**Electric four-wheel-drive chassis for road inspection robots**

**Who needs it and why**
- We build road inspection robots and need a bare, drivable base to which we bolt our own bodies, masts and instruments.
- We need 60 a year.

**Duty**
- Payload: 300 kg, spread over the deck.
- Speed: 20 km/h on paved roads, in rain.
- One 8-hour shift at a mean draw of 1.2 kW, then a recharge within 8 hours.
- Climb 6% continuously at full speed. Start and park on 15%.
- Cross 20 mm humps fully laden.
- Turn within a 2.5 m radius, measured to the chassis's middle.

**Size and mass**
- At most 3.2 m long, 1.9 m wide and 600 kg without payload.
- A clear, flat load area of at least 900 × 900 mm, no higher than 400 mm above the road.

**Safety**
- With all electrical power lost, it stops from 20 km/h within 10 m and stays put.
- A stop button on the outside works without software.
- Bumpers at both ends are wider than the tyres when the wheels point straight ahead, and low enough to keep a foot from the wheels.

**What it must fit**
- Our bodies bolt through 15 mm holes on a square 45 mm grid.
- Our spare wheels: 14 × 5.5J, offset 45 mm, four studs on a 100 mm circle, tyres 185/65 R14 (596 mm diameter).
- Our chargers: 48 V, 40 A, four-pole plug.
- Our computers: two nine-pin CAN ports.

**Who makes it**
- A machining and sheet-metal shop that buys in its castings.
- No press tools or moulds at this volume.
- Its deburring tumbler takes pieces up to 300 mm long. Anything longer is brushed by hand.

**Design reasoning**

**What the road asks**

I size for 600 kg plus 300 kg of payload.

- Static wheel load: 900 × 9.81 / 4 = 2.2 kN. I allow twice that on the frame and three times on the axles.
- 6% climb, with 1.5% rolling resistance: 8,829 N × 0.075 = 660 N.
- 15% start: 8,829 × 0.165 = 1,460 N.

**1. Steer both axles**

Skid steering would drag four tyres sideways. At a grip of 0.8 and 950 mm from the middle, that takes 4 × 1.77 kN × 0.95 m = 6.7 kN m. Wheels 655 mm off the centre line would each have to push 2.6 kN, which is more than their grip.

Steering one axle of a 1,900 mm wheelbase to a 2.5 m radius turns the inner wheel atan(1,900 / 1,657) = 49°. With both axles steering it needs only 27°. I give the inner wheel 30° and the outer 22°.

**2. Put a motor in each wheel**

A central motor needs a shaft between the axles. At axle height, 298 mm, it would run through the battery, which lies between 190 and 320 mm. Hub motors leave that space free, but add unsprung mass.

- Each motor gives 60 N m rated and 180 N m peak. Four give 240 / 0.298 = 805 N continuously and 2.4 kN briefly.
- The stator is 238 × 40 mm.
- The wheel's middle plane falls between two taper roller bearings, 32008 and 32006.
- The 42CrMo4 axle is 40 mm thick at the knuckle, with an 18 mm bore for the cable. A 6.6 kN bump acts 121 mm from the knuckle: 800 N m, about 135 MPa.

**3. Hang a low battery box between two axle modules**

The 48 V, 200 Ah pack is 130 mm high and lies between inner rails 440 mm apart. All six frame rails come from one 40 × 150 mm section in 6063. It has three solid webs, so cross bolts don't crush it, and each web has a screw port for the end joints. A welded frame would need straightening before the modules fitted; here screws and dowels set them.

Each module has two 20 mm side plates in 6061, joined by doweled cross plates and bars. A doubled wheel load acts 445 mm from the frame joint: 4.4 kN × 0.445 m = 2.0 kN m for each side plate. Three M10 screws take it, the most loaded with about 11 kN, where even class 8.8 has a proof load of 34 kN.

The deck is 5 mm 5052 sheet. With 300 kg over 900 × 900 mm it sees about 32 MPa between the inner rails, allowing for its holes.

**4. Spring the wheels on double wishbones**

On the tyre alone, at an assumed 180 N/mm, a 20 mm hump adds 3.6 kN. The coil-over's 115 N/mm becomes 115 × (119 / 215)² = 35 N/mm at the lower ball joint and about 31 at the wheel, so the hump adds about 0.6 kN, plus the first squeeze of the foam bump stop, which begins to bear at laden height. Travel is 50 mm each way. Laden, the bumper's rubber apron meets a level road after about 30 × 1,900 / 2,380 = 24 mm of one axle's bump, and bends. The rigid part above it would need 110 × 1,900 / 2,380 = 88 mm.

The knuckle's lower ear sees an estimated 295 MPa if the steering stalls against a blocked wheel. That would yield 6061, so the knuckle is 7075-T6.

**5. Give each axle its own rack**

The kingpin meets the road 81 mm inside the tyre's middle. Turning two laden tyres at a standstill takes about 2 × 0.8 × 2.2 kN × √(0.185² / 8 + 0.081²) m = 370 N m. The worm gear motor gives 64 N m on a 17 mm pinion radius: 3.8 kN, or 546 N m on the 145 mm steering arm. Peak force is 6.0 kN.

On full lock the lever shortens, to an estimated 250 N m at the worse wheel. Standstill steering there may need peak torque.

**6. Brake with springs when power fails**

All wheels have 180 mm hydraulic drum brakes. Springs apply the rear pair with 280 N m each, and oil holds them off. They give 560 / 0.298 = 1.88 kN. Two stop buttons, one on each side rail, are in series with the main contactor's coil and the brake release valves.

**7. Wrap a low bumper round each end**

A 6 mm skin, 210 mm high, starts 120 mm above the road as drawn. Three 40 mm tubes back it. A 5 mm rubber apron, screwed inside the skin's foot, reaches down to 40 mm. It is meant to keep feet out, and bends where a rigid edge would ground.

**8. Keep power and signals apart**

The right bay holds the disconnect, 250 A fuse, contactor and fuse block, linked by bus bars. The left holds the controller, 12 V battery and radio. Apart from the 12 V battery's posts and the 250 A row's terminals under their push-on covers, the units in both bays are sealed against rain, and both bays drain.

Motor leads and brake hoses leave each module through a 50 mm port in each side plate and reach the knuckle in slack loops. The motor lead brushes the road spring on lock, so it wears a woven sleeve there. A worn lead can short and burn, so its loop must be moved clear, on a path that is still to be worked out for full lock and travel.

**Making the pieces**

- Rails: sawn and jig-drilled. One section serves 5.72 m a chassis, 343 m a year, enough for its own extrusion die.
- Deck, floors and covers: laser-cut 5052, with simple bends where needed.
- Side plates: routed. Cross plates: laser-cut, with threads in their edges.
- Clevises, wishbones, knuckles: milled as open profiles that cutters reach from few sides.
- Motor covers: sand-cast A356, turned at seats and faces. The outer cover's ribs have draft.
- Racks, pinions: 42CrMo4, with cut and induction-hardened teeth.
- Bumper tubes: bent in 6061-T4 and welded to plates. The skin is rolled. Its rubber apron is bought cut and punched.
- Controller case: printed in PA12, with no mould.
- Deburring: made metal pieces up to 300 mm long are tumbled, and longer ones such as rails and side plates brushed by hand.
- Bought: wheels, stators, magnets, bearings, ball joints, dampers, brakes, gear motors, inverters, batteries and switchgear.

**Assembly and service**

1. Bolt the inner rails between the cross members.
2. Build each steering gear on its plate. Plug the cross pieces into one side plate, then close the module with the other.
3. Add floors, inverters, brake units, end beams, side rails and bumpers.
4. Build the hub motors and knuckles on the bench, then hang them on the modules by their wishbones.
5. Fit the belly plate, battery and electrics. Lay the cables and bleed the brakes.
6. Screw down the deck, fit the wheels, set the toe and test every stop.

Fuses, controller and battery are reached by lifting the deck, and any body on it. With up to 300 kg there, it needs lifting points for a hoist, still to be worked out.

**Check against the brief**

- Payload, 300 kg: to be tested. The deck's 32 MPa is low for 5052-H32, which yields at 160 MPa or more.
- Speed: met. 200 rpm × 1.87 m = 22.4 km/h, and the controller holds it to 20. A winding for 178 rpm would give 20 km/h with no reserve, and a laden tyre rolls slightly less far per turn. The faster winding takes 12% more current for the same torque, 112 A at its peak, so the inverters are for 120 A.
- Shift: missed once the pack ages. 9.6 kWh / 1.2 kW = 8.0 h, with no reserve. The pack must be larger and heavier. Its size is still to be worked out, and so is the way past it for the cables that cross close to both its ends.
- Recharge: to be tested. 200 Ah / 40 A = 5 h, plus the final taper. Each 40 Ah that the larger pack adds takes another hour.
- Slopes: drive force met, 805 N against 660 and 2.4 kN against 1.46. The parking brakes' 1.88 kN exceeds the 1.32 kN pull of a 15% slope. A bumper that was rigid down to its apron's edge would ground on a sharp change of slope above about 6% (30 / 480 mm). The rigid part clears one of 110 / 480 = 23%.
- 20 mm hump: to be tested. The laden bumper's rigid part clears a level road by an estimated 110 mm, and by 86 mm in a 0.8 g stop. A 15% ramp asks for more than 0.15 × 480 = 72 mm in such a stop, or 72 + 30 − 6 = 96 mm at rest. The rubber apron clears 30 mm, but only 6 mm in the stop, when a hump bends it.
- Turning: to be tested. The two wheel angles ask for 1.7 and 2.3 m, so the tyres scrub and settle near 2.0 m.
- Length: met, 2,860 of 3,200 mm.
- Width: met, 1,710 mm over the bumpers and about 1,720 over the tyres on full lock, of 1,900.
- Mass: estimated at 540 kg as drawn, to be weighed with the larger pack.
- Load area: met, 1,014 × 1,000 mm between the cut corners, against 900 × 900. Its screws are countersunk, since button heads would stand 3 mm proud.
- Deck height: met, 345 mm laden and about 370 bare, under the limit of 400.
- Stop without power: to be tested. 1.88 kN on 900 kg gives 7.4 m if the rear tyres grip.
- Stop button: met, with one on each side, since a single one would be out of reach from the other side. A body should add more.
- Bumpers: width met, 1,710 against 1,495 mm over the tyres; foot protection to be tested with the rubber apron, since a shoe fits under the rigid part and may bend the apron too.
- Rain: missed. The 12 V battery's posts and the 250 A terminals are unsealed. Wet terminals can short and burn, so both need sealed covers. How these close round the bars and cables is still to be worked out. The brake units and stop buttons are listed without a sealing grade, and must get one. The data ports have sealed sockets, but each also needs a sealed plug in the box, since an ordinary one would let water in. These plugs aren't in the parts list yet.
- Hole grid: size and pitch met, but the holes over the inner rails and cross members are blocked from below and take no through bolt. Can the buyer's bodies do without those?
- Wheels: rim, offset, studs and tyre met, drawn as 14 × 5.5J, 45 mm, four on 100 mm and 185/65 R14. The hub's 64 mm spigot also asks for a 64.1 mm centre bore, which the brief doesn't give. Do the buyer's wheels have it? A smaller bore would need a changed outer motor cover.
- Charger and CAN ports: ratings and number met, access to be tested. The sockets lie behind the rear bumper, so a hand reaches down through a 150 mm gap, and a plug has about 195 mm in front of the charging socket.

**Open points**

- The model below still lacks the larger pack, the sealed covers for the 12 V posts and 250 A terminals, the clear loop for the motor leads, the deck's lifting points, the data ports' sealed plugs and a sealing grade for the brake units and stop buttons.
- All of them hold up its release, and so do the questions of the blocked holes and the wheels' centre bore.

design.py (build123d, millimetres) builds the pieces and their assembly, and ends with product, the parts list, where each made piece names the folder of its shop programs. Its other words: bodies: what moves as one, the first standing still; joins: how the copies of a body hold; joints: a tree, each at 0 in the pose drawn; stops: copies that meet at the end of a range; loops: pins that close a linkage; couples: gears, screws, belts and cables; rolls: how it runs on the floor; springs: their two ends; cables: drawn only; order: each copy with the way it comes from, and how far; show: about six seconds of the product at work; along: threaded on before the wire is fixed; bends: pressed aside as the other moves; carries: the load of its use; yearly: how many are made in a year; spec: the ratings, loads, sizes and flows of such a product; drives: what moves each axis; tools: tool points with their payload; tolerances: datums, sizes and fits that matter, by piece. Part 1 of 5:

FILE: design.py
"""Four-wheel-drive, four-wheel-steer robot chassis: a battery deck between two axle modules with hub motors."""

import math
from collections import defaultdict

from build123d import *


# ---------------------------------------------------------------- sizes

WHEELBASE, TRACK = 1900, 1310
TYRE_D, TYRE_W = 596, 185  # 185/65 R14
AXLE_Z = TYRE_D / 2

# Centre frame
FRAME_Z, FRAME_L, FRAME_W = 190, 1010, 1000
RAIL_H, RAIL_W, RAIL_WALL, RAIL_CAP = 150, 40, 4, 8
RAIL_PORTS, RAIL_WEB = (25, 75, 125), 18  # screw ports above the rail's foot, each in a solid web
RAIL_VOIDS = (50, 100)  # heights at which cables cross a rail
CROSS_X, SIDE_Y = (FRAME_L - RAIL_W) / 2, (FRAME_W - RAIL_W) / 2
INNER_Y = 240
CROSS_L, INNER_L = FRAME_W - 2 * RAIL_W, FRAME_L - 2 * RAIL_W
DECK_Z, DECK_T, DECK_L, BELLY_T = FRAME_Z + RAIL_H, 5, 1275, 4
DECK_HOLE, DECK_PITCH, DECK_BORDER = 15, 45, 25
SIDE_SCREWS, INNER_SCREWS, CROSS_SCREWS = (-400, -200, 0, 200, 400), (-337.5, -112.5, 112.5, 337.5), (-382.5, -112.5, 112.5, 382.5)
CABLE_HOLE, RAIL_LANES, BATTERY_LANE, CROSS_LANES = 25, (385, 420), 280, (80, 125, 170)
RAIL_SPARE_D, RAIL_SPARE_EDGE, RAIL_SPARES_TOP, RAIL_SPARES_FOOT = 5, 12, (50, 225, 340), (0, 135, 270)  # rows of holes for a body's skirt, each way from the middle
CORNER_T, CORNER_ANGLE, CORNER_X, CORNER_BOLT_X, CORNER_FROM, CORNER_TO = 3, 60, 507, 440, 420, 660
STOP_X, STOP_D, STOP_L, STOP_STEM, STOP_THREAD, STOP_HEAD = -120, 28, 45, 52, 20, 40
BODY_PORT_X, BODY_PLUG_D = -20, 50  # a body's harness leaves the left bay here; a blind grommet closes the hole

# Axle module: x runs from the axle toward the bumper
MODULE_W, PLATE_T, PLATE_EDGE, CROSS_T = 600, 20, 0.5, 12
MODULE_Y, INSIDE_Y = MODULE_W / 2, MODULE_W / 2 - PLATE_T
MODULE_Z, MODULE_TOP, SHOULDER_Z = 150, 465, 345
MODULE_IN, MODULE_OUT = (FRAME_L - WHEELBASE) / 2, 240
TOP_IN, TOP_OUT, SHOULDER_IN, SHOULDER_OUT, STEP_X = -160, 110, -309, 215, -306
WINDOW = [(-235, 372), (-272, 318), (-255, 292), (-122, 292), (-122, 342), (-160, 372)]
CABLE_PORT, CABLE_PORT_D, RACK_PORT_D = (40, 290), 50, 58
PLATE_SPARES = [(80, 285), (110, 322), (157, 338), (172, 280), (-71, 284), (-88, 313), (-58, 313), (-28, 313)]  # holes for clips and brackets
CROSS_DOWEL, CROSS_DOWEL_L = 6, 20  # one in each end of a cross piece, half sunk
BULKHEAD_X, BULKHEAD_SCREWS, BULKHEAD_DOWEL, BULKHEAD_PORT, BULKHEAD_PORT_Z = -310, (215, 265, 315), 240, 130, 255
END_X, END_SCREWS, END_DOWEL, END_SPARE_Y, END_SPARE_Z = MODULE_OUT - CROSS_T, (170, 250), 210, 200, (230, 270)
BAR_W, BAR_H, BAR_SCREW, BAR_HOLES, BAR_SIDE_HOLE = 35, 20, 9, (-225, -135, -45, 45, 135, 225), 90
BAR_X, BAR_SCREW_Z = (TOP_IN + BAR_W / 2, TOP_OUT - BAR_W / 2), BAR_H / 2 - 1
FLOOR_T, FLOOR_SCREWS, FLOOR_END_SCREWS = 4, (-260, -30, 190), (-150, 150)
TRAY_Z, TRAY_T, TRAY_FROM, TRAY_TO, TRAY_LIP, TRAY_SCREWS, TRAY_SCREW_Z = 240, 2, -100, 170, 30, (-60, 140), 260
TRAY_W, TRAY_SLOT, TRAY_GRID, TRAY_PORT = 2 * INSIDE_Y - 0.2, (40, 10), (60, 40, 4, 9), (CABLE_PORT[0], 205, 44, 64)
BEAM, BEAM_L, BEAM_RECESS, BEAM_TAPS, BEAM_END_HOLE = 40, 820, (440, 20, 12), (-395, -310, -160, 0, 160, 310, 395), 390
BEAM_Z = SHOULDER_Z - BEAM / 2
POST_W, POST_H, POST_SCREW = 130, 110, 30
STANDOFF, STANDOFF_WALL, STANDOFF_PORT, STANDOFF_Y, STANDOFF_Z, STANDOFF_VENT = 100, 3, 38, 355, 250, 105

# Bumper
BUMPER_X, BUMPER_W, BUMPER_R, BUMPER_TIP = 480, 1710, 120, 330
SKIN_T, SKIN_Z, SKIN_H, SKIN_CORNER = 6, 120, 210, 12  # with the full payload it clears a level road by 110, and by 86 in a stop at 0.8 g
# The rubber apron below it clears the road by 30 and 6, and bends
APRON_Z, APRON_T, APRON_H, APRON_SCREWS, APRON_SIDE, APRON_SCREW_Z, APRON_WASHER = 40, 5, 110, (-690, -460, -230, 0, 230, 460, 690), -138, 135, (18, 6.4, 1.6)
TUBE_D, TUBE_WALL, TUBE_PITCH, TUBE_SHORT = 40, 3, 68, 3
TUBE_STUDS, STUD_BASE_D, STUD_BASE_T, STUD_L = (-600, -150, 150, 600), 24, 2, 55
SPACER_D, SPACER_FLANGE = 12, (22, 2)  # a stud's nut bears on its spacer, which spares the tube
TUBE_INSET = SKIN_T + STUD_BASE_T + TUBE_D / 2
TUBE_X, TUBE_Z, TUBE_R = BUMPER_X - TUBE_INSET, 240, 90  # the lowest tube passes over the apron's edge
PAD_T, PAD_W, PAD_H = 8, 150, 160
STANDOFF_L = TUBE_X - TUBE_D / 2 - PAD_T - MODULE_OUT - BEAM

# Suspension: y runs outward from the middle, x along the pivots
CLEVIS_W, CLEVIS_H, CLEVIS_BASE, CLEVIS_PIN, CLEVIS_NOSE, CLEVIS_GAP, CLEVIS_SCREW = 55, 35, 16, 35, 17, 30.1, 9.5
CLEVIS_FLARE, PEG_D, PEG_L, PEG_AT, PEG_PLAY = (1, 3), 8, 4, 22, 0.05  # the fork's lead-in; two pegs set each clevis square on the side plate
PIVOT_Y, PIVOT_HOLE, EYE_ROUND = MODULE_Y + CLEVIS_PIN, 12.2, 12
ARM_T, SLEEVE_D, SLEEVE_L, END_FLOAT = 30, 16, 30, 0.3
BUSH_D, BUSH_L, BUSH_FLANGE = 18, 12, (24, 1)  # two flanged plain bushes in each eye turn on a clamped sleeve
EYE_W = SLEEVE_L - 2 * BUSH_FLANGE[1] - END_FLOAT
LOWER_Z, LOWER_SPAN, LOWER_Y = 170, 95, 550
UPPER_Z, UPPER_SPAN, UPPER_BALL_Z, UPPER_T, UPPER_NOSE, UPPER_ANGLE = 430, 70, 495, 20, 25, 21
KINGPIN_LEAN, WHEEL_TRAVEL = 8, 50
UPPER_Y = LOWER_Y - (UPPER_BALL_Z - LOWER_Z) * math.tan(math.radians(KINGPIN_LEAN))
LOWER_L, UPPER_L = LOWER_Y - PIVOT_Y, math.hypot(UPPER_Y - PIVOT_Y, UPPER_BALL_Z - UPPER_Z)
UPPER_RISE = math.degrees(math.atan2(UPPER_BALL_Z - UPPER_Z, UPPER_Y - PIVOT_Y))
SWING = math.degrees(math.asin(WHEEL_TRAVEL / LOWER_L))
BALL_D, BALL_SEAT, BALL_REACH, BALL_MOUTH, STUD_D, STUD_TAPER, STUD_TIP = 26, 36, 28, 62, 14, 1 / 10, 15
TAPER_SEAT_D, TAPER_SEAT_L, TAPER_FLANGE, TAPER_TIGHT, STUD_WEDGE = 19, 11.5, (28, 4), 0.04, 0.03
DAMPER_TOP, DAMPER_ARM, DAMPER_TUBE, DAMPER_GUIDE, SPRING_FOOT, SPRING_HEAD = 385, 143, 145, 10, 57, 43
DAMPER_DROOP, DAMPER_L, DAMPER_BUMP = (math.hypot(DAMPER_ARM * math.cos(a), DAMPER_TOP - LOWER_Z - DAMPER_ARM * math.sin(a)) for a in map(math.radians, (-SWING, 0, SWING)))
# 115 N/mm, 31 at the wheel; 715 MPa in full bump. The preload carries the full payload at this height, where the long bump stops begin to bear; bare, the chassis rides 25 mm higher.
SPRING_D, SPRING_WIRE, SPRING_COILS, SPRING_PRELOAD = 88, 13, 6, 28
SPRING_L = DAMPER_L - SPRING_FOOT - SPRING_HEAD

# Knuckle: from the middle of the face that the brake carrier bears on
KNUCKLE_Y, KNUCKLE_W, KNUCKLE_BOSS, KNUCKLE_BORE, EAR_T, KNUCKLE_FILLET = 534, 60, 30, 40, 16, 8
NECK_W, NECK_T, NECK_FROM, NECK_OFFSET, EAR_NOSE = 40, 22, 42, 21, 18  # the neck passes outside the upper stud's nut
LOWER_EAR = LOWER_Z + BALL_REACH - AXLE_Z
# On lock the inner wheel turns 30 degrees and the outer 22: between what one steered axle asks (23) and what two do (19); crabbing asks 30.
STEER_T, STEER_L, STEER_Y, STEER_DOWEL = 12, 145, 487, 20
STEER_Z = LOWER_Z + BALL_REACH + EAR_T

# Steering gear
RACK_X, RACK_Z, RACK_D, RACK_L, RACK_STROKE, RACK_GAPS, RACK_PITCH_LINE = -145, 237, 25, 600, 60, 25, 10
GEAR_MODULE, PINION_TEETH, PINION_W, BACKLASH = 2, 17, 26, 0.15
PINION_R = GEAR_MODULE * PINION_TEETH / 2
PINION_Z = RACK_Z - RACK_PITCH_LINE - PINION_R
JOURNAL_D, PINION_BEARING, BEARING_W, DRIVE_D, PINION_END, PINION_KEY = 20, 42, 12, 18, 73, (6, 28, 56)  # sealed bearings 6004
JOURNAL_R, DRIVE_R, BEARING_SEAT = JOURNAL_D / 2 + 0.006, DRIVE_D / 2 - 0.01, PINION_BEARING - 0.01  # k5, f6 and M7 seats
PRESS, DOWEL_TIGHT = 0.035, 0.02  # on the radius of a press fit; on the diameter of a dowel's hole
CASE_T, CASE_W, CASE_FOOT, CASE_TOP, CASE_SEAT, CASE_SEAT_L = 56, 100, -46, 78, 36, 25
CASE_SCREWS = [(y, z) for y in (-36, 36) for z in (-30, 58)]
CAP_T, CAP_SCREW, CAP_HOLE = 4, 30, 36
YOKE_D, YOKE_CRADLE, YOKE_FLOOR, YOKE_POCKET, YOKE_SPRING, PLUG_THREAD, PLUG_H = 24.3, 4, 11, 18, (16, 2.5, 17.5, 20), 26, 10
YOKE_PLAY = 0.1  # all that the rack can lift: the plug is screwed home on the yoke and backed off by so much
YOKE_H = YOKE_FLOOR + YOKE_SPRING[2] - YOKE_PLAY
RACK_TUBE_D, RACK_TUBE_BORE, RACK_BUSH, RACK_BUSH_SUNK, WIPER_W = 45, 29, (32, 25), 6, 5  # a wiper outside each bush seals on the rack's plain end
RACK_TUBE_L = RACK_L / 2 - RACK_STROKE - CASE_W / 2
MOUNT_Y, MOUNT_T, MOUNT_W, MOUNT_H, MOUNT_BORE, MOUNT_SCREW = 210, 20, 90, 55, 44, 34  # a mount carries each tube at its bush
RACK_PLATE_X, RACK_PLATE_TOP, RACK_PLATE_SCREWS, RACK_PLATE_DOWEL = RACK_X - CASE_T / 2 - CROSS_T, 290, (165, 205, 278), 185
RACK_PLATE_PORT = 135, 180, 120, 38
INNER_BALL, INNER_JOINT_D, TIE_FROM, TIE_L, TIE_HEX, TIE_ENGAGED = 22, 38, 56, 60, 22, 20
MAGNET_D, MAGNET_T, HOLDER_D, HOLDER_H, HOLDER_STEM, HOLDER_POCKET, MAGNET_GAP = 8, 3, 12, 8, 5, 5.5, 1.5  # the holder keeps the sensor's magnet 5 mm off the steel pinion

# Hub motor: stations along the axle, outward from its shoulder
MOTOR_Y = 558
AXLE_END, AXLE_TIP, AXLE_BORE, AXLE_BORE_END, SEAL_SEAT, SPIDER_SEAT, MOTOR_CABLE = -68, 143, 18, 68, 50, 35, 11
INNER_BEARING, OUTER_BEARING = (40, 68, 19, 14.5), (30, 55, 17, 13)  # 32008 and 32006: bore, outside, width, cup width
HUB_AT, SEAL_AT, CONE_AT, DRUM_SEAT, COVER_AT, RING_AT, STACK_AT, SPIDER_AT = 21, 22, 31, 36, 48, 54, 71, 82
SPIDER_END, OUTER_HUB_AT, CUP_AT, RING_END, WHEEL_AT, SPIGOT_END = 108, 110, 114, 125, 142, 152
AXLE_KEY, SPIDER_KEY, CABLE_SLOT = (12, 40, -30), (10, 22, 95), (14, 28, 66)  # width, length, middle; keys DIN 6885
HUB_D, SEAL_D, SEAL_W, DRUM_PAD, DRUM_PCD, DRUM_SCREWS = 90, 72, 8, 62, 108, 6
MOTOR_D, RING_BORE, MOTOR_PCD, MOTOR_SCREWS, FLANGE_T, PILOT = 276, 246, 261, 8, 6, 3
STATOR_D, STATOR_BORE, STACK_L, SLOTS, POLES, END_WINDING = 238, 160, 40, 36, 32, 8
SPIDER_WINDOW, SPIDER_PCD, ENCODER_SEAT, READER_SCREW, CLIP_SCREW, CLIP_AXIS = 36, 100, 70, (-52, 12), (42, -14), 8
SLOT_MOUTH, HALL_SLOTS, HALL_REACH = 4.4, 3, 13  # the Hall latches stand on their legs in every third slot's mouth, facing the magnets
HALL_R, HALL_ARC, HALL_AT, HALL_PLUG, BOARD_T = (76, 121), 68, 45, -10, 1.6
HALL_Z = STACK_AT - END_WINDING - BOARD_T
WHEEL_PCD, WHEEL_BORE, LUG_SEAT = 100, 64, 57  # 4 x 100, M12 x 1.5, centre bore 64.1
SPOKES, SPOKE_PHASE, SPOKE_W, SPOKE_GAP, WHEEL_HUB, RIM_R, BEAD_R, RIM_W, WHEEL_FACE = 5, 42, 25, 18, 88, 193, 177.4, 140, 80  # 14 x 5.5J
WHEEL_OFFSET = MOTOR_Y + WHEEL_AT - TRACK / 2

# Drum brake, at the motor's stations: a bright carrier on the axle, a black back plate, and the drum's bright rib round it
CARRIER_D, CARRIER_AT, CARRIER_LUG, CARRIER_PLAY, CARRIER_TAPER = 96, KNUCKLE_Y - MOTOR_Y, 10, 0.2, (4, 14)
CARRIER_SPIGOT, CARRIER_PCD = 58, 76
BACK_AT, BACK_T, BACK_R, RIB_R, RIB_AT, RIB_T = 12, 3, 100, 113, 29, 9
DRUM_D, DRUM_WALL, DRUM_WEB, SHOE_AT, SHOE_W, SHOE_T, SHOE_GAP, SHOE_SPRING = 180, 6, 4, 17, 25, 7, 0.2, (56, 42, 19)
CYLINDER_AT, CYLINDER_Z, CYLINDER_D, CYLINDER_L, SPRING_CHAMBER, HOSE_BOSS, REAR_HOSE_PORT = 76, 25, 19, 40, (50, 56), (16, 14), (70, -36)

# Brake unit: from the middle of its top bar's underside
VALVE_X, VALVE_H, VALVES, VALVE_Y, VALVE_PITCH, VALVE_L = (-22, 15), 38, 7, -42, 35, 25
PUMP_X, PUMP_Z, PUMP_D, PUMP_END, BRAKE_FOOT = -30, -62, 60, -190, -92
TANK_Y, TANK_TOP, TANK_FOOT, TANK_CAP = (80, 124), -12, -72, -84
TANK = [(-36, TANK_FOOT), (-62, TANK_TOP), (-106, TANK_TOP), (-128, TANK_FOOT + 14), (-128, TANK_FOOT)]

# Electrics: middle x and y, length, width, height
BATTERY, AUX_BATTERY, CONTROLLER, INVERTER = (0, 0, 730, 430, 130), (-330, -375, 151, 98, 95), (40, -370, 150, 104, 48), (30, 200, 180, 130, 62)
CONVERTER, RECEIVER, FUSE_BOX = (-380, 400, 150, 80, 55), (270, -420, 90, 60, 36), (-190, -400, 90, 70, 55)
LINK_GAP, LEDGE, LEDGE_Z, BUS_BAR, BOOT_L, BOOT_WALL = 54, (22, 30, 20), 60, (25, 4), 52, 2  # the 250 A row: terminals on ledges, screwed from above


def next_to(unit, length, width, height):
    return unit[0] + unit[2] / 2 + LINK_GAP + length / 2, unit[1], length, width, height


DISCONNECT = (-145, 410, 66, 66, 85)
FUSE = next_to(DISCONNECT, 60, 40, 72)
CONTACTOR = next_to(FUSE, 66, 66, 80)
FUSE_BLOCK = next_to(CONTACTOR, 120, 90, 115)
TERMINAL_PITCH, SWITCH_SHAFT, SWITCH_SQUARE = LINK_GAP - LEDGE[0], 14, (10, 12)
AERIAL, AERIAL_STUD = (370, -420), 12  # it hangs under the belly plate, outside the metal box
BATTERY_FEET = [(x, y) for x in (-320, 0, 320) for y in (-195, 195)]
STRAP_T, STRAP_W, STRAP_FOOT, STRAP_SCREW, STRAP_TAB = 2, 30, 27, 17, 20
BOARD, BOARD_SCREWS, BOARD_Z, LID_SCREWS, LID_T, CASE_WALL, CASE_EAR = (120, 80), (110, 70), 12, (138, 92), 2, 3, 86
CASE_PORTS, CASE_PORT_Z, CASE_PORT_D, CASE_CABLE, PLUG_X = (-27, -9, 9, 27), 41, 12, 6, 45
GASKET_T, GASKET_W, LID_GAP, LID_STUB = 3, 10, 2, 6  # the lid seats on four stubs, with its foam squeezed by a third
SERVICE_Z, SERVICE_WINDOW, SERVICE_PANEL, SERVICE_SCREWS, PANEL_T = 232, (240, 80), (290, 110), (270, 80), 2
SOCKET_Y, SOCKET_D, BUTTON_Y, BUTTON_D, BUTTON_TRAVEL, DB9_Y, DB9_SCREW = 0, 40, 80, 19, 2, (-55, -95), 12.5
HATCH, HATCH_FOOT, HINGE_X, HINGE_Z, HINGE_W, HINGE_SCREW, HINGE_FIXED, HINGE_MOVING = (256, 96), 183, 7, 178, 60, 20, 162, 201
FINGER_HOLE, FINGER_Y, FINGER_DROP = 20, 45, 22  # between socket and button, where a fingertip goes 14 deep
SOCKET_H, SOCKET_FLOOR = 10, 2
BRAKE_SCREW, HOSE_D, PORT_HOSE = 45, 7, (14, 7)  # the hoses pass the side plate one above the other, on the bumper's side of the motor's lead
HOSE_BEND_AT, HOSE_ELBOW, HOSE_BOW = -66, 12, {"front": 150, "rear": 182}  # a steel neck's 45 degree bend; how far toward the bumper a hose's loop is laid
DRAINS = [*[(x * (DECK_L / 2 - 60), y * CROSS_LANES[1]) for x in (-1, 1) for y in (-1, 1)], *[(x * 410, y) for x in (-1, 1) for y in (-300, 0, 300)]]

# ---------------------------------------------------------------- shared features

PX, NX, PY, NY, PZ, NZ = (1, 0, 0), (-1, 0, 0), (0, 1, 0), (0, -1, 0), (0, 0, 1), (0, 0, -1)
BOTH = (-1, 1)
LEAD_IN, FINE = 0.8, 1.5  # chamfer at the mouth of a seat; pitch of the fine threads
STAND = (Align.CENTER, Align.CENTER, Align.MIN)
PITCH = {3: 0.5, 4: 0.7, 5: 0.8, 6: 1, 8: 1.25, 10: 1.5, 12: 1.75}
CLEAR = {3: 3.4, 4: 4.5, 5: 5.5, 6: 6.6, 8: 9, 10: 11}
TAP_DRILL = {3: 2.5, 4: 3.3, 5: 4.2, 6: 5, 8: 6.8, 10: 8.5}


def polar(r, angle):
    return r * math.cos(math.radians(angle)), r * math.sin(math.radians(angle))


def circle_of(pcd, count, start=0):
    return [polar(pcd / 2, start + 360 * k / count) for k in range(count)]


def grid_of(pitches):
    return [(i * pitches[0] / 2, j * pitches[1] / 2) for i in BOTH for j in BOTH]


def mirrored(half):
    """An outline from its half on the +x side."""
    return [*half, *[(-p[0], *p[1:]) for p in reversed(half) if p[0]]]


def outline(points, plane=Plane.XY, corner=fillet):
    """A sketch through (u, v) or (u, v, size of that corner's radius)."""
    if sum(a[0] * b[1] - b[0] * a[1] for a, b in zip(points, [*points[1:], points[0]])) < 0:
        points = points[::-1]
    with BuildSketch(plane) as sketch:
        Polygon(*[p[:2] for p in points], align=None)
        for u, v, size in [p for p in points if len(p) == 3]:
            corner(sketch.vertices().sort_by_distance((u, v, 0))[0], size)
    return sketch.sketch


def half_section(*points):
    """Half of a turned piece, through (r, z) or (r, z, chamfer)."""
    return outline(points, Plane.XZ, chamfer)


def rod(at, along, d, length, mode=Mode.ADD):
    with Locations(Plane(at, z_dir=along)):
        Cylinder(d / 2, length, align=STAND, mode=mode)


def block(x, y, z, mode=Mode.ADD):
    with Locations((sum(x) / 2, sum(y) / 2, sum(z) / 2)):
        Box(abs(x[1] - x[0]), abs(y[1] - y[0]), abs(z[1] - z[0]), mode=mode)


def drilled(at, along, d, depth, **more):
    return dict(at=list(at), along=list(along), d=d, depth=depth, **more)


def reamed(at, along, d, depth):
    return drilled(at, along, d - 0.25, depth + 1, ream=d)


def dowel_seat(at, along, d, depth):
    return {**reamed(at, along, d, depth), "ream": d - DOWEL_TIGHT}


def tapped(at, along, size, length, fine=None):
    """A thread of that length, drilled three pitches deeper."""
    pitch = fine or PITCH[size]
    return drilled(at, along, size - fine if fine else TAP_DRILL[size], length + 3 * pitch, tap=size, tap_depth=length, **({"pitch": fine} if fine else {}))


def drill(holes):
    """Cuts a table of holes, each with its drill's point, from the piece that is being built."""
    kinds = defaultdict(list)
    for h in holes:
        kinds[h.get("ream", h["d"]), h["depth"], h.get("tap", 0), h.get("tap_depth", 0), h.get("countersink", 0)].append(Plane(h["at"], z_dir=h["along"]))
    for (d, depth, tap, length, sink), planes in kinds.items():
        mouth = [(tap / 2, 0), (tap / 2, length), (d / 2, length)] if tap else [(sink / 2, 0), (d / 2, (sink - d) / 2)] if sink else [(d / 2, 0)]
        with BuildPart() as cutter:
            revolve(half_section((0, 0), *mouth, (d / 2, depth), (0, depth + 0.3 * d)), axis=Axis.Z)
        subtract(cutter.part, planes)


def subtract(shape, places):
    with Locations(*places):
        add(shape, mode=Mode.SUBTRACT)


def keyway(r, key, depth):
    """A slot with round ends in the +x side of a shaft along z."""
    width, length, middle = key
    with BuildSketch(Plane.YZ.offset(r - depth)) as slot:
        with Locations((0, middle)):
            SlotOverall(length, width, rotation=90)
    return slot.sketch


def sockets(table):
    """Round sockets (place, way, size) for the sealed plugs on the cables; a rib keys each."""
    for at, along, d in table.values():
        with Locations(Plane(at, z_dir=along)):
            Cylinder(d / 2, 2 * SOCKET_H)
            with Locations((0, 0, SOCKET_FLOOR)):
                Cylinder(d / 2 - 1.5, SOCKET_H, align=STAND, mode=Mode.SUBTRACT)
                with Locations((d / 2 - 1.5, 0)):
                    Box(1.6, 1.6, SOCKET_H - SOCKET_FLOOR, align=STAND)


def thread(male, d, pitch, start, end):
    return {"male": male, "d": d, "pitch": pitch, "from": list(start), "to": list(end)}


def threads_of(holes):
    return [thread(False, h["tap"], h.get("pitch") or PITCH[h["tap"]], h["at"], Vector(h["at"]) + Vector(h["along"]) * h["tap_depth"]) for h in holes if "tap" in h]


# ---------------------------------------------------------------- centre frame


def rail_section():
    """The frame's extrusion: three webs, which bear the bolts that cross them, each with a screw port and a drill line."""
    levels = [RAIL_CAP, *[z + s * RAIL_WEB / 2 for z in RAIL_PORTS for s in BOTH], RAIL_H - RAIL_CAP]
    with BuildSketch(Plane.YZ) as section:
        RectangleRounded(RAIL_W, RAIL_H, 1, align=(Align.CENTER, Align.MIN))
        for low, high in zip(levels[::2], levels[1::2]):
            with Locations((0, (low + high) / 2)):
                RectangleRounded(RAIL_W - 2 * RAIL_WALL, high - low, 2, mode=Mode.SUBTRACT)
        with Locations(*[(0, z) for z in RAIL_PORTS]):
            Circle(TAP_DRILL[10] / 2, mode=Mode.SUBTRACT)
            with GridLocations(RAIL_W, 0, 2, 1):
                RegularPolygon(1.2, 4, mode=Mode.SUBTRACT)
    return section.sketch


def skin_taps(places):
    return [tapped((x, 0, z), along, 6, RAIL_CAP + 2) for x in places for z, along in ((RAIL_H, NZ), (0, PZ))]


def across(x, z, d):
    return drilled((x, -RAIL_W / 2, z), PY, d, RAIL_W + 1)


def port_taps(length):
    return [tapped((s * length / 2, 0, z), (-s, 0, 0), 10, 28) for s in BOTH for z in RAIL_PORTS]


RAIL_SPARES = sorted({(s * x, z) for s in BOTH for row, z in ((RAIL_SPARES_TOP, RAIL_H - RAIL_SPARE_EDGE), (RAIL_SPARES_FOOT, RAIL_SPARE_EDGE)) for x in row})
SIDE_RAIL_HOLES = [*skin_taps(SIDE_SCREWS), *[across(s * x, z, CLEAR[m]) for s in BOTH for x, m in ((CROSS_X, 10), (CORNER_BOLT_X, 8)) for z in RAIL_PORTS],
                   *[across(x, z, RAIL_SPARE_D) for x, z in RAIL_SPARES]]
LEFT_RAIL_HOLES = [*SIDE_RAIL_HOLES, across(STOP_X, RAIL_PORTS[2], STOP_THREAD + 0.5), across(BODY_PORT_X, RAIL_VOIDS[1], CABLE_HOLE)]
RIGHT_RAIL_HOLES = [*SIDE_RAIL_HOLES, across(-STOP_X, RAIL_PORTS[2], STOP_THREAD + 0.5), across(DISCONNECT[0], RAIL_VOIDS[0], SWITCH_SHAFT + 2)]  # the last for the disconnect's shaft
CROSS_WAYS = [(s * x, z) for s in BOTH for x in CROSS_LANES for z in RAIL_VOIDS]
INNER_WAYS = [(s * x, z) for s in BOTH for x, z in [(BATTERY_LANE, RAIL_VOIDS[1]), *[(x, z) for x in RAIL_LANES for z in RAIL_VOIDS]]]
CROSS_MEMBER_HOLES = [*skin_taps(CROSS_SCREWS), *port_taps(CROSS_L),
                      *[across(s * x, z, CLEAR[10]) for s in BOTH for x in (INNER_Y, MODULE_Y - PLATE_T / 2) for z in RAIL_PORTS],
                      *[across(x, z, CABLE_HOLE) for x, z in CROSS_WAYS],
                      *[reamed((s * (MODULE_Y - PLATE_T / 2), -RAIL_W / 2, RAIL_VOIDS[0]), PY, 8, RAIL_W + 1) for s in BOTH]]
INNER_RAIL_HOLES = [*skin_taps(INNER_SCREWS), *port_taps(INNER_L), *[across(x, z, CABLE_HOLE) for x, z in INNER_WAYS]]
SKIN_SCREWS = [p for s in BOTH for p in [*[(x, s * SIDE_Y) for x in SIDE_SCREWS], *[(x, s * INNER_Y) for x in INNER_SCREWS], *[(s * CROSS_X, y) for y in CROSS_SCREWS]]]
CORNER_END = CORNER_X + (FRAME_W - MODULE_W) / 2 / math.tan(math.radians(CORNER_ANGLE))


def rail(length, holes):
    with BuildPart() as part:
        extrude(rail_section(), length / 2, both=True)
        drill(holes)
    return part.part


def make_left_rail():
    return rail(FRAME_L, LEFT_RAIL_HOLES)


def make_right_rail():
    return rail(FRAME_L, RIGHT_RAIL_HOLES)


def make_cross_member():
    return rail(CROSS_L, CROSS_MEMBER_HOLES)


def make_inner_rail():
    return rail(INNER_L, INNER_RAIL_HOLES)


def deck_outline():
    quarter = [(DECK_L / 2, MODULE_Y, 2), (CORNER_END, MODULE_Y), (CORNER_X, FRAME_W / 2, 3)]
    return outline(mirrored([*[(p[0], -p[1], *p[2:]) for p in quarter[::-1]], *quarter]))


def deck_holes():
    """The square grid, as far as it keeps its border to the cut corners."""
    nx, ny = polar(1, 90 - CORNER_ANGLE)
    columns, rows = (int((size / 2 - DECK_BORDER - DECK_HOLE) / DECK_PITCH) for size in (DECK_L, FRAME_W))
    grid = [(i * DECK_PITCH, j * DECK_PITCH) for i in range(-columns, columns + 1) for j in range(-rows, rows + 1)]
    return [(x, y) for x, y in grid if (abs(x) - CORNER_X) * nx + (abs(y) - FRAME_W / 2) * ny < -DECK_BORDER]


def make_deck():
    holes = [Wire.make_circle(DECK_HOLE / 2, Plane((x, y, 0))) for x, y in deck_holes()]
    with BuildPart() as part:
        extrude(Face(deck_outline().face().outer_wire(), holes), DECK_T, PZ, clean=False)
        drill([drilled((x, y, DECK_T), NZ, CLEAR[6], DECK_T + 1, countersink=13.5) for x, y in SKIN_SCREWS])
    return part.part


def feet(unit):
    """Where a box is screwed down, from its middle."""
    return [(s * (unit[2] / 2 - 12), s * (unit[3] / 2 - 12)) for s in BOTH]


BAY_UNITS = {"Service disconnect": DISCONNECT, "Main fuse": FUSE, "Contactor": CONTACTOR, "Fuse block": FUSE_BLOCK, "Converter": CONVERTER, "Radio receiver": RECEIVER,
             "Fuse box": FUSE_BOX}
UNIT_SCREWS = [(u[0] + x, u[1] + y) for u in BAY_UNITS.values() for x, y in feet(u)]
STRAP_SCREWS = [(AUX_BATTERY[0], AUX_BATTERY[1] + s * (AUX_BATTERY[3] / 2 + STRAP_T + STRAP_SCREW)) for s in BOTH]
EAR_SCREWS = [(CONTROLLER[0] + s * CASE_EAR, CONTROLLER[1]) for s in BOTH]


def make_belly_plate():
    with BuildPart() as part:
        with BuildSketch():
            add(deck_outline())
            with Locations(*SKIN_SCREWS, *UNIT_SCREWS, *STRAP_SCREWS, *EAR_SCREWS):
                Circle(CLEAR[6] / 2, mode=Mode.SUBTRACT)
            with Locations(*BATTERY_FEET):
                Circle(CLEAR[8] / 2, mode=Mode.SUBTRACT)
            with Locations(*DRAINS):
                Circle(5, mode=Mode.SUBTRACT)
            with Locations(AERIAL):
                Circle(AERIAL_STUD / 2 + 0.25, mode=Mode.SUBTRACT)
        extrude(amount=BELLY_T)
    return part.part


CORNER_PLATE_HOLES = [*[drilled((x, FRAME_W / 2 + CORNER_T, z - RAIL_H / 2), NY, CLEAR[m], CORNER_T + 1) for x, m in ((CROSS_X, 10), (CORNER_BOLT_X, 8)) for z in RAIL_PORTS],
                      *[drilled((WHEELBASE / 2 + BULKHEAD_X + CROSS_T / 2, MODULE_Y + CORNER_T, z - FRAME_Z - RAIL_H / 2), NY, d, CORNER_T + 1)
                        for z, d in zip(BULKHEAD_SCREWS, (CLEAR[6], 12, CLEAR[6]))]]  # the middle one clears the head of the screw that is there before it


def make_corner_plate():
    """Closes a cut corner of the deck box, from the side rail's face to the module's; its middle is at z = 0."""
    y0, y1, t, lead = FRAME_W / 2, MODULE_Y, CORNER_T, CORNER_T * math.tan(math.radians(CORNER_ANGLE / 2))
    with BuildPart() as part:
        extrude(outline([(CORNER_FROM, y0), (CORNER_X, y0, t), (CORNER_END, y1, 2 * t), (CORNER_TO, y1), (CORNER_TO, y1 + t), (CORNER_END + lead, y1 + t, t),
                         (CORNER_X + lead, y0 + t, 2 * t), (CORNER_FROM, y0 + t)]), RAIL_H / 2, both=True)
        drill(CORNER_PLATE_HOLES)
    return part.part


STOP_TAP, STOP_BORE, STOP_BORE_L, STOP_TAP_L, STOP_WAY, STOP_THREAD_L = 22, 20.5, 34, 16, 12, 16


def stop_housing_section():
    r = STOP_THREAD / 2
    return half_section((STOP_WAY / 2, -STOP_STEM), (r, -STOP_STEM, 1), (r, 0), (STOP_D / 2, 0, 0.5), (STOP_D / 2, STOP_L, 0.5), (STOP_WAY / 2, STOP_L))


def make_stop_housing():
    """Stands on the side rail at z = 0, and takes an M22 x 1.5 stop button."""
    with BuildPart() as part:
        revolve(stop_housing_section(), axis=Axis.Z)
        drill([drilled((0, 0, STOP_L), NZ, STOP_BORE, STOP_BORE_L, tap=STOP_TAP, tap_depth=STOP_TAP_L)])
    return part.part


# ---------------------------------------------------------------- axle module

CLEVISES = [(0, DAMPER_TOP), *[(s * x, z) for x, z in ((LOWER_SPAN, LOWER_Z), (UPPER_SPAN, UPPER_Z)) for s in BOTH]]
CLEVIS_BOLTS = [(x + s * CLEVIS_SCREW, z) for x, z in CLEVISES for s in BOTH]
CLEVIS_PEGS = [(x + s * PEG_AT, z) for x, z in CLEVISES for s in BOTH]


def plate_ends(x, dowel, screws):
    return (x + CROSS_T / 2, dowel), [(x + CROSS_T / 2, z) for z in screws]


def bar_ends(x):
    z = MODULE_TOP - BAR_H + BAR_SCREW_Z
    return (x, z), [(x + s * BAR_SCREW, z) for s in BOTH]


# Each cross piece's dowel and screws in the side plates; the bulkhead's outer screws come later, with the corner plates
CROSS_ENDS = {"steering gear": plate_ends(RACK_PLATE_X, RACK_PLATE_DOWEL, RACK_PLATE_SCREWS), "bulkhead": plate_ends(BULKHEAD_X, BULKHEAD_DOWEL, BULKHEAD_SCREWS[1:2]),
              "end plate": plate_ends(END_X, END_DOWEL, END_SCREWS), "inner top bar": bar_ends(BAR_X[0]), "outer top bar": bar_ends(BAR_X[1])}
CROSS_PINS, CROSS_BOLTS = [pin for pin, _ in CROSS_ENDS.values()], [bolt for _, bolts in CROSS_ENDS.values() for bolt in bolts]
BULKHEAD_BOLTS = [(BULKHEAD_X + CROSS_T / 2, z) for z in BULKHEAD_SCREWS[::2]]
POST_Z = BEAM_Z - BEAM / 2 - POST_H / 2


def slope_taps(low, high):
    """Three tapped holes for covers, square to an edge that has the plate on its right."""
    a, b = Vector(*low, PLATE_T / 2), Vector(*high, PLATE_T / 2)
    return [tapped(a + (b - a) * f, (b - a).normalized().cross(Vector(PZ)), 8, 10) for f in (0.2, 0.5, 0.8)]


SIDE_PLATE_HOLES = [*[drilled((x, z, PLATE_T), NZ, CLEAR[10], PLATE_T + 1) for x, z in CLEVIS_BOLTS],
                    *[drilled((x, z, PLATE_T), NZ, CLEAR[6], PLATE_T + 1) for x, z in CROSS_BOLTS + BULKHEAD_BOLTS + PLATE_SPARES],
                    *[reamed((x, z, PLATE_T), NZ, d, PLATE_T + 1) for d, places in ((PEG_D, CLEVIS_PEGS), (CROSS_DOWEL, CROSS_PINS)) for x, z in places],
                    *[tapped((x, TRAY_SCREW_Z, PLATE_T), NZ, 6, PLATE_T + 2) for x in TRAY_SCREWS],
                    *[tapped((MODULE_IN, FRAME_Z + z, PLATE_T / 2), PX, 10, 24) for z in RAIL_PORTS],
                    dowel_seat((MODULE_IN, FRAME_Z + RAIL_VOIDS[0], PLATE_T / 2), PX, 8, 22),
                    *[tapped((MODULE_OUT, z, PLATE_T / 2), NX, 10, 24) for z in (BEAM_Z, POST_Z - POST_SCREW, POST_Z + POST_SCREW)],
                    *[tapped((x, MODULE_Z, PLATE_T / 2), PY, 6, 12) for x in FLOOR_SCREWS],
                    *slope_taps((SHOULDER_IN, DECK_Z), (TOP_IN, MODULE_TOP)), *slope_taps((TOP_IN + 20, MODULE_TOP), (TOP_OUT - 40, MODULE_TOP)),
                    *slope_taps((TOP_OUT, MODULE_TOP), (SHOULDER_OUT, SHOULDER_Z))]


def side_plate_outline():
    """Lies flat: x as in the module, y the height above the ground."""
    with BuildSketch() as plan:
        add(outline([(MODULE_IN, FRAME_Z), (STEP_X, FRAME_Z, 5), (STEP_X, MODULE_Z), (MODULE_OUT, MODULE_Z), (MODULE_OUT, SHOULDER_Z), (SHOULDER_OUT, SHOULDER_Z, 5),
                     (TOP_OUT, MODULE_TOP), (TOP_IN, MODULE_TOP), (SHOULDER_IN, DECK_Z, 5), (MODULE_IN, DECK_Z)]))
        add(outline([(*p, 14) for p in WINDOW]), mode=Mode.SUBTRACT)
        with Locations(CABLE_PORT):
            Circle(CABLE_PORT_D / 2, mode=Mode.SUBTRACT)
        with Locations((RACK_X, RACK_Z)):
            Circle(RACK_PORT_D / 2, mode=Mode.SUBTRACT)
    return plan.sketch


def make_side_plate():
    with BuildPart() as part:
        extrude(side_plate_outline(), PLATE_T, PZ)
        chamfer(part.faces().filter_by(Plane.XY).edges(), PLATE_EDGE)
        drill(SIDE_PLATE_HOLES)
    return part.part


def edge_holes(heights, dowel, floor=()):
    """In a cross plate, which lies flat: x across the module, y the height above the ground."""
    return [*[tapped((s * INSIDE_Y, z, CROSS_T / 2), (-s, 0, 0), 6, 17) for s in BOTH for z in heights], *[tapped((y, MODULE_Z, CROSS_T / 2), PY, 6, 12) for y in floor],
            *[dowel_seat((s * INSIDE_Y, dowel, CROSS_T / 2), (-s, 0, 0), CROSS_DOWEL, CROSS_DOWEL_L / 2) for s in BOTH]]


def cross_plate(top):
    return outline(mirrored([(INSIDE_Y, MODULE_Z), (INSIDE_Y, top)]))


BULKHEAD_HOLES = edge_holes(BULKHEAD_SCREWS, BULKHEAD_DOWEL, FLOOR_END_SCREWS)
END_PLATE_HOLES = [*edge_holes(END_SCREWS, END_DOWEL, FLOOR_END_SCREWS), *[drilled((s * END_SPARE_Y, z, CROSS_T), NZ, CLEAR[6], CROSS_T + 1) for s in BOTH for z in END_SPARE_Z]]
SERVICE_PLATE_HOLES = [*END_PLATE_HOLES, *[tapped((y, SERVICE_Z + z, 0), PZ, 5, CROSS_T + 2) for y, z in grid_of(SERVICE_SCREWS)],
                       *[tapped((s * HINGE_SCREW, HINGE_FIXED, CROSS_T), NZ, 4, CROSS_T + 2) for s in BOTH]]
MOUNT_BOLTS = [(s * (MOUNT_Y + MOUNT_T / 2), RACK_Z + k * MOUNT_SCREW) for s in BOTH for k in BOTH]
RACK_PLATE_HOLES = [*edge_holes(RACK_PLATE_SCREWS, RACK_PLATE_DOWEL), *[drilled((y, PINION_Z + z, CROSS_T), NZ, CLEAR[8], CROSS_T + 1) for y, z in CASE_SCREWS],
                    *[tapped((y, z, CROSS_T), NZ, 8, CROSS_T + 3) for y, z in MOUNT_BOLTS]]


def bulkhead_outline():
    with BuildSketch() as plan:
        add(cross_plate(SHOULDER_Z))
        with Locations(*[(s * CROSS_LANES[1], BULKHEAD_PORT_Z) for s in BOTH]):
            Circle(BULKHEAD_PORT / 2, mode=Mode.SUBTRACT)
    return plan.sketch


def make_bulkhead():
    with BuildPart() as part:
        extrude(bulkhead_outline(), CROSS_T, PZ)
        chamfer(part.faces().filter_by(Plane.XY).edges(), PLATE_EDGE)
        drill(BULKHEAD_HOLES)
    return part.part


def make_end_plate():
    with BuildPart() as part:
        extrude(cross_plate(BEAM_Z - BEAM / 2), CROSS_T)
        drill(END_PLATE_HOLES)
    return part.part


def make_service_plate():
    with BuildPart() as part:
        with BuildSketch():
            add(cross_plate(BEAM_Z - BEAM / 2))
            with Locations((0, SERVICE_Z)):
                RectangleRounded(*SERVICE_WINDOW, 8, mode=Mode.SUBTRACT)
        extrude(amount=CROSS_T)
        drill(SERVICE_PLATE_HOLES)
    return part.part


def make_rack_plate():
    y, z, length, width = RACK_PLATE_PORT
    with BuildPart() as part:
        with BuildSketch():
            add(cross_plate(RACK_PLATE_TOP))
            with Locations((0, PINION_Z)):
                Circle(CAP_HOLE / 2, mode=Mode.SUBTRACT)
            with Locations((-y, z), (y, z)):
                SlotOverall(length, width, mode=Mode.SUBTRACT)
        extrude(amount=CROSS_T)
        drill(RACK_PLATE_HOLES)
    return part.part


FLOOR_BOLTS = [*[(x, s * (MODULE_Y - PLATE_T / 2)) for x in FLOOR_SCREWS for s in BOTH], *[(x + CROSS_T / 2, y) for x in (BULKHEAD_X, END_X) for y in FLOOR_END_SCREWS]]
INVERTER_BOLTS = [(INVERTER[0] + x, s * INVERTER[1] + y) for s in BOTH for x, y in feet(INVERTER)]


def make_floor_plate():  # also cools the inverters
    with BuildPart() as part:
        with BuildSketch():
            with Locations(((BULKHEAD_X + MODULE_OUT) / 2, 0)):
                RectangleRounded(MODULE_OUT - BULKHEAD_X + 4, MODULE_W, 4)
            with Locations(*FLOOR_BOLTS, *INVERTER_BOLTS):
                Circle(CLEAR[6] / 2, mode=Mode.SUBTRACT)
            with Locations(*[(x, 0) for x in FLOOR_SCREWS]):
                SlotOverall(60, 10, rotation=90, mode=Mode.SUBTRACT)  # drains
        extrude(amount=FLOOR_T)
    return part.part


def make_tray():
    y, t = TRAY_W / 2, TRAY_T
    with BuildPart() as part:
        extrude(outline(mirrored([(y, 0, 2 * t), (y, TRAY_LIP), (y - t, TRAY_LIP), (y - t, t, t)]), Plane.YZ.offset(TRAY_FROM)), TRAY_TO - TRAY_FROM)
        with BuildSketch():
            with Locations(((TRAY_FROM + TRAY_TO) / 2, 0)), GridLocations(*TRAY_GRID):
                SlotOverall(*TRAY_SLOT)
            with Locations(*[(TRAY_PORT[0], s * TRAY_PORT[1]) for s in BOTH]):
                RectangleRounded(*TRAY_PORT[2:], 10)
        extrude(amount=t, mode=Mode.SUBTRACT)
        drill([drilled((x, s * y, TRAY_SCREW_Z - TRAY_Z), (0, -s, 0), CLEAR[6], t + 1) for x in TRAY_SCREWS for s in BOTH])
    return part.part


TOP_BAR_HOLES = [*[tapped((i * BAR_SCREW, s * INSIDE_Y, BAR_SCREW_Z), (0, -s, 0), 6, 17) for s in BOTH for i in BOTH],
                 *[dowel_seat((0, s * INSIDE_Y, BAR_SCREW_Z), (0, -s, 0), CROSS_DOWEL, CROSS_DOWEL_L / 2) for s in BOTH],
                 *[drilled((0, y, BAR_H), NZ, CLEAR[8], BAR_H + 1) for y in BAR_HOLES], *[drilled((BAR_W / 2, s * BAR_SIDE_HOLE, BAR_H / 2), NX, CLEAR[6], BAR_W + 1) for s in BOTH]]


def make_top_bar():
    with BuildPart() as part:
        Box(BAR_W, 2 * INSIDE_Y, BAR_H, align=STAND)
        drill(TOP_BAR_HOLES)
    return part.part


END_BEAM_HOLES = [*[drilled((BEAM / 2, s * y, 0), NX, CLEAR[m], BEAM + 1) for s in BOTH for y, m in ((MODULE_Y - PLATE_T / 2, 10), (BEAM_END_HOLE, 8))],
                  *[drilled((0, s * STANDOFF_Y, BEAM / 2), NZ, CLEAR[10], BEAM + 1) for s in BOTH], *[tapped((0, y, BEAM / 2), NZ, 6, 9) for y in BEAM_TAPS]]


def beam_recess():
    with BuildSketch(Plane.YZ.offset(BEAM / 2)) as recess:
        RectangleRounded(*BEAM_RECESS[:2], 5)
    return recess.sketch


def make_end_beam():
    with BuildPart() as part:
        Box(BEAM, BEAM_L, BEAM)
        extrude(beam_recess(), -BEAM_RECESS[2], mode=Mode.SUBTRACT)
        drill(END_BEAM_HOLES)
    return part.part


POST_Y = INSIDE_Y + POST_W / 2
STANDOFF_PORTS = grid_of((2 * STANDOFF_PORT, 2 * STANDOFF_PORT))
POST_HOLES = [*[drilled((BEAM / 2, (PLATE_T - POST_W) / 2, s * POST_SCREW), NX, CLEAR[10], BEAM + 1) for s in BOTH],
              *[drilled((BEAM / 2, STANDOFF_Y - POST_Y + y, STANDOFF_Z - POST_Z + z), NX, CLEAR[8], BEAM + 1) for y, z in STANDOFF_PORTS],
              tapped((0, STANDOFF_Y - POST_Y, POST_H / 2), NZ, 10, 24)]


def make_post():
    with BuildPart() as part:
        Box(BEAM, POST_W, POST_H)
        drill(POST_HOLES)
    return part.part


# ---------------------------------------------------------------- bumper

STANDOFF_HOLES = [*[tapped((0, y, z), PX, 8, 24) for y, z in STANDOFF_PORTS], drilled((STANDOFF_VENT, 0, STANDOFF / 2), NZ, 12, STANDOFF_WALL + 1)]

def standoff_section():
    """A square extrusion with a screw port in each corner."""
    with BuildSketch(Plane.YZ) as section:
        RectangleRounded(STANDOFF, STANDOFF, 2)
        RectangleRounded(STANDOFF - 2 * STANDOFF_WALL, STANDOFF - 2 * STANDOFF_WALL, 2, mode=Mode.SUBTRACT)
        for y, z in STANDOFF_PORTS:
            with Locations((y, z)):
                Circle(7.5)
                with Locations(Location((math.copysign(5, y), math.copysign(5, z)), math.degrees(math.atan2(z, y)))):
                    Rectangle(14, 4)
                Circle(TAP_DRILL[8] / 2, mode=Mode.SUBTRACT)
    return section.sketch


def make_stand_off():
    with BuildPart() as part:
        extrude(standoff_section(), STANDOFF_L)
        drill(STANDOFF_HOLES)
    return part.part


def make_bumper_plate():
    with BuildPart() as part:
        with BuildSketch():
            RectangleRounded(PAD_W, PAD_H, 8)
            with Locations((0, STANDOFF_Z - TUBE_Z - STANDOFF / 2 + 11)):
                Circle(6, mode=Mode.SUBTRACT)  # vents the stand-off
        extrude(amount=PAD_T)
    return part.part


TUBE_HALF, TUBE_LEG = BUMPER_W / 2 - TUBE_INSET, TUBE_X - BUMPER_TIP - TUBE_SHORT
BUMPER_TUBE_HOLES = [drilled((TUBE_D / 2, y, 0), NX, SPACER_D + 1, TUBE_D + 2) for y in TUBE_STUDS]


def make_bumper_tube():
    with BuildPart() as part:
        with BuildLine() as path:
            FilletPolyline((-TUBE_LEG, -TUBE_HALF), (0, -TUBE_HALF), (0, TUBE_HALF), (-TUBE_LEG, TUBE_HALF), radius=TUBE_R)
        with BuildSketch(Plane((-TUBE_LEG, -TUBE_HALF, 0), z_dir=PX)):
            Circle(TUBE_D / 2)
            Circle(TUBE_D / 2 - TUBE_WALL, mode=Mode.SUBTRACT)
        sweep(path=path.line)
        drill(BUMPER_TUBE_HOLES)
    return part.part


# The apron's screws, from the skin's outer face: which way they point, and where they are
APRON_ROWS = [(NX, [(0, y) for y in APRON_SCREWS]), *[((0, -s, 0), [(APRON_SIDE, s * BUMPER_W / 2)]) for s in BOTH]]


def apron_holes(z, depth, **more):
    return [drilled((x, y, z), along, CLEAR[6], depth, **more) for along, row in APRON_ROWS for x, y in row]


def make_bumper_apron():
    """A rubber strip, bent round inside the skin's foot; z = 0 is its lower edge."""
    x, y, tip, t = -SKIN_T, BUMPER_W / 2 - SKIN_T, BUMPER_TIP - BUMPER_X, APRON_T
    half = [(x, y, BUMPER_R), (tip, y), (tip, y - t), (x - t, y - t, BUMPER_R - t)]
    with BuildPart() as part:
        extrude(outline([*half, *[(p[0], -p[1], *p[2:]) for p in half[::-1]]]), APRON_H)
        drill(apron_holes(APRON_SCREW_Z - APRON_Z, SKIN_T + APRON_T + 1))
    return part.part


def make_bumper_skin():
    """From the middle of its outer face."""
    y, tip, t = BUMPER_W / 2, BUMPER_TIP - BUMPER_X, SKIN_T
    half = [(0, y, BUMPER_R), (tip, y), (tip, y - t), (-t, y - t, BUMPER_R - t)]
    with BuildPart() as part:
        extrude(outline([*half, *[(p[0], -p[1], *p[2:]) for p in half[::-1]]]), SKIN_H / 2, both=True)
        fillet(part.edges().filter_by(Axis.Y).group_by(Axis.X)[0], SKIN_CORNER)
        drill(apron_holes(APRON_SCREW_Z - SKIN_Z - SKIN_H / 2, SKIN_T + 1, countersink=13.5))
    return part.part


# ---------------------------------------------------------------- suspension

CLEVIS_TAPS = [tapped((s * CLEVIS_SCREW, 0, 0), PZ, 10, CLEVIS_BASE + 3) for s in BOTH]
CLEVIS_HOLES = [drilled((CLEVIS_W / 2, 0, CLEVIS_PIN), NX, PIVOT_HOLE, CLEVIS_W + 1)]


def fork_wall():
    """One wall of the clevis's fork, seen from its nose."""
    x, y, (out, back) = CLEVIS_GAP / 2, CLEVIS_H / 2, CLEVIS_FLARE
    return [(x + out, -y), (x, back - y), (x, y - back), (x + out, y)]


def make_clevis():
    with BuildPart() as part:
        Box(CLEVIS_W, CLEVIS_H, CLEVIS_PIN + CLEVIS_NOSE, align=STAND)
        fillet(part.edges().filter_by(Axis.X).group_by(Axis.Z)[-1], EYE_ROUND)
        extrude(outline(mirrored(fork_wall()), Plane.XY.offset(CLEVIS_BASE)), CLEVIS_PIN + CLEVIS_NOSE, mode=Mode.SUBTRACT)
        for s in BOTH:
            rod((s * PEG_AT, 0, 0), NZ, PEG_D - PEG_PLAY, PEG_L)
        chamfer(part.edges().group_by(Axis.Z)[0], LEAD_IN)
        drill(CLEVIS_TAPS + CLEVIS_HOLES)
    return part.part


def bush_seats(span):
    return [{**reamed((s * (span + EYE_W / 2), 0, 0), (-s, 0, 0), BUSH_D, EYE_W + 1), "countersink": BUSH_D + 1} for s in BOTH]


UPPER_WISHBONE_HOLES = bush_seats(UPPER_SPAN)
LOWER_WISHBONE_HOLES = [*bush_seats(LOWER_SPAN), drilled((CLEVIS_W / 2, DAMPER_ARM, 0), NX, PIVOT_HOLE, CLEVIS_W + 1)]
LOWER_CROSSBAR, UPPER_CROSSBAR, UPPER_STEP = 30, 48, 20


def wishbone_outline(span, length, crossbar, legs, window):
    """A flat A on two eyes: the pivots lie along x, the ball joint at y = length."""
    inner, outer = span - EYE_W / 2, span + EYE_W / 2
    with BuildSketch() as plan:
        add(outline(mirrored([(inner, crossbar, 8), (inner, -ARM_T / 2), (outer, -ARM_T / 2), *legs])))
        add(outline(mirrored(window)), mode=Mode.SUBTRACT)
        with Locations((0, length)):
            Circle(BALL_SEAT / 2, mode=Mode.SUBTRACT)
    return plan.sketch


def upper_wishbone_outline():
    outer, half = UPPER_SPAN + EYE_W / 2, math.radians(UPPER_ANGLE)
    apex = UPPER_L + UPPER_NOSE / math.sin(half)
    return wishbone_outline(UPPER_SPAN, UPPER_L, UPPER_CROSSBAR, [(outer, apex - outer / math.tan(half), 20), (0, apex, UPPER_NOSE)], [(50, 66, 8), (18, 150, 8)])


def lower_wishbone_outline():
    neck, slot = CLEVIS_W / 2, CLEVIS_GAP / 2
    return wishbone_outline(LOWER_SPAN, LOWER_L, LOWER_CROSSBAR, [(LOWER_SPAN + EYE_W / 2, 28, 20), (neck, 124, 12), (neck, LOWER_L + neck, neck - 0.5)],
                            [(58, 52, 8), (slot, 102, 12), (slot, DAMPER_ARM + 25, 8)])


def make_upper_wishbone():
    with BuildPart() as part:
        extrude(upper_wishbone_outline(), ARM_T / 2, both=True)
        fillet(part.edges().filter_by(Axis.X).group_by(Axis.Y)[0], EYE_ROUND)
        block((-2 * UPPER_SPAN, 2 * UPPER_SPAN), (UPPER_STEP, UPPER_L + UPPER_NOSE), (-ARM_T / 2, ARM_T / 2 - UPPER_T), Mode.SUBTRACT)
        drill(UPPER_WISHBONE_HOLES)
    return part.part


def make_lower_wishbone():
    with BuildPart() as part:
        extrude(lower_wishbone_outline(), ARM_T / 2, both=True)
        fillet(part.edges().filter_by(Axis.X).group_by(Axis.Y)[0], EYE_ROUND)
        drill(LOWER_WISHBONE_HOLES)
    return part.part


def upper_ear(out, down):
    """A place beside the upper stud, which lies on the kingpin, and under its ear's top."""
    c, s = polar(1, KINGPIN_LEAN)
    return UPPER_Y - KNUCKLE_Y + out * c + (BALL_REACH + down) * s, UPPER_BALL_Z - AXLE_Z + out * s - (BALL_REACH + down) * c


LOWER_STUD, KNUCKLE_KEYWAY = LOWER_Y - KNUCKLE_Y, KNUCKLE_BORE / 2 + 3.3
KNUCKLE_HOLES = [reamed((0, LOWER_STUD, LOWER_EAR), PZ, TAPER_SEAT_D, EAR_T + 1), reamed((0, *upper_ear(0, 0)), (0, *polar(1, KINGPIN_LEAN - 90)), TAPER_SEAT_D, EAR_T + 1),
                 *[dowel_seat((s * STEER_DOWEL, LOWER_STUD, LOWER_EAR), PZ, 10, EAR_T + 1) for s in BOTH]]


def knuckle_outline():
    r, low, back, nose, outside = KNUCKLE_FILLET, LOWER_EAR, -KNUCKLE_BOSS, LOWER_STUD + EAR_NOSE, NECK_OFFSET + NECK_T
    head = [(*upper_ear(out, down), size) for out, down, size in ((outside, 70, 30), (outside, 0, 24), (-EAR_NOSE, 0, 3), (-EAR_NOSE, EAR_T, 3), (NECK_OFFSET, EAR_T, r), (NECK_OFFSET, 58, 20))]
    foot = [(back, low + 14, 10), (-12, low, 10), (nose, low, 3), (nose, low + EAR_T, 2), (-r, low + EAR_T, r)]
    return outline([(0, -44, 20), (0, 56, 12), *head, (back, 58, 30), *foot], Plane.YZ)


def make_knuckle():
    with BuildPart() as part:
        extrude(knuckle_outline(), KNUCKLE_W / 2, both=True)
        for s in BOTH:
            relief = [(s * NECK_W / 2, NECK_FROM, KNUCKLE_FILLET), (s * KNUCKLE_W, NECK_FROM), (s * KNUCKLE_W, AXLE_Z), (s * NECK_W / 2, AXLE_Z)]
            extrude(outline(relief, Plane.XZ), KNUCKLE_W, both=True, mode=Mode.SUBTRACT)
        rod((0, 0, 0), NY, KNUCKLE_BORE, KNUCKLE_BOSS, Mode.SUBTRACT)
        chamfer(part.edges().filter_by(GeomType.CIRCLE).filter_by(lambda e: e.is_closed).sort_by(Axis.Y)[-1], LEAD_IN)
        block((0, KNUCKLE_KEYWAY), (-KNUCKLE_BOSS, 0), (-AXLE_KEY[0] / 2, AXLE_KEY[0] / 2), Mode.SUBTRACT)
        drill(KNUCKLE_HOLES)
    return part.part


STEER_TIP = (STEER_L, STEER_Y - LOWER_Y)
STEERING_ARM_HOLES = [drilled((0, 0, STEER_T), NZ, 12.5, STEER_T + 1), reamed((*STEER_TIP, STEER_T), NZ, TAPER_SEAT_D, STEER_T + 1),
                      *[dowel_seat((s * STEER_DOWEL, 0, STEER_T), NZ, 10, STEER_T + 1) for s in BOTH]]
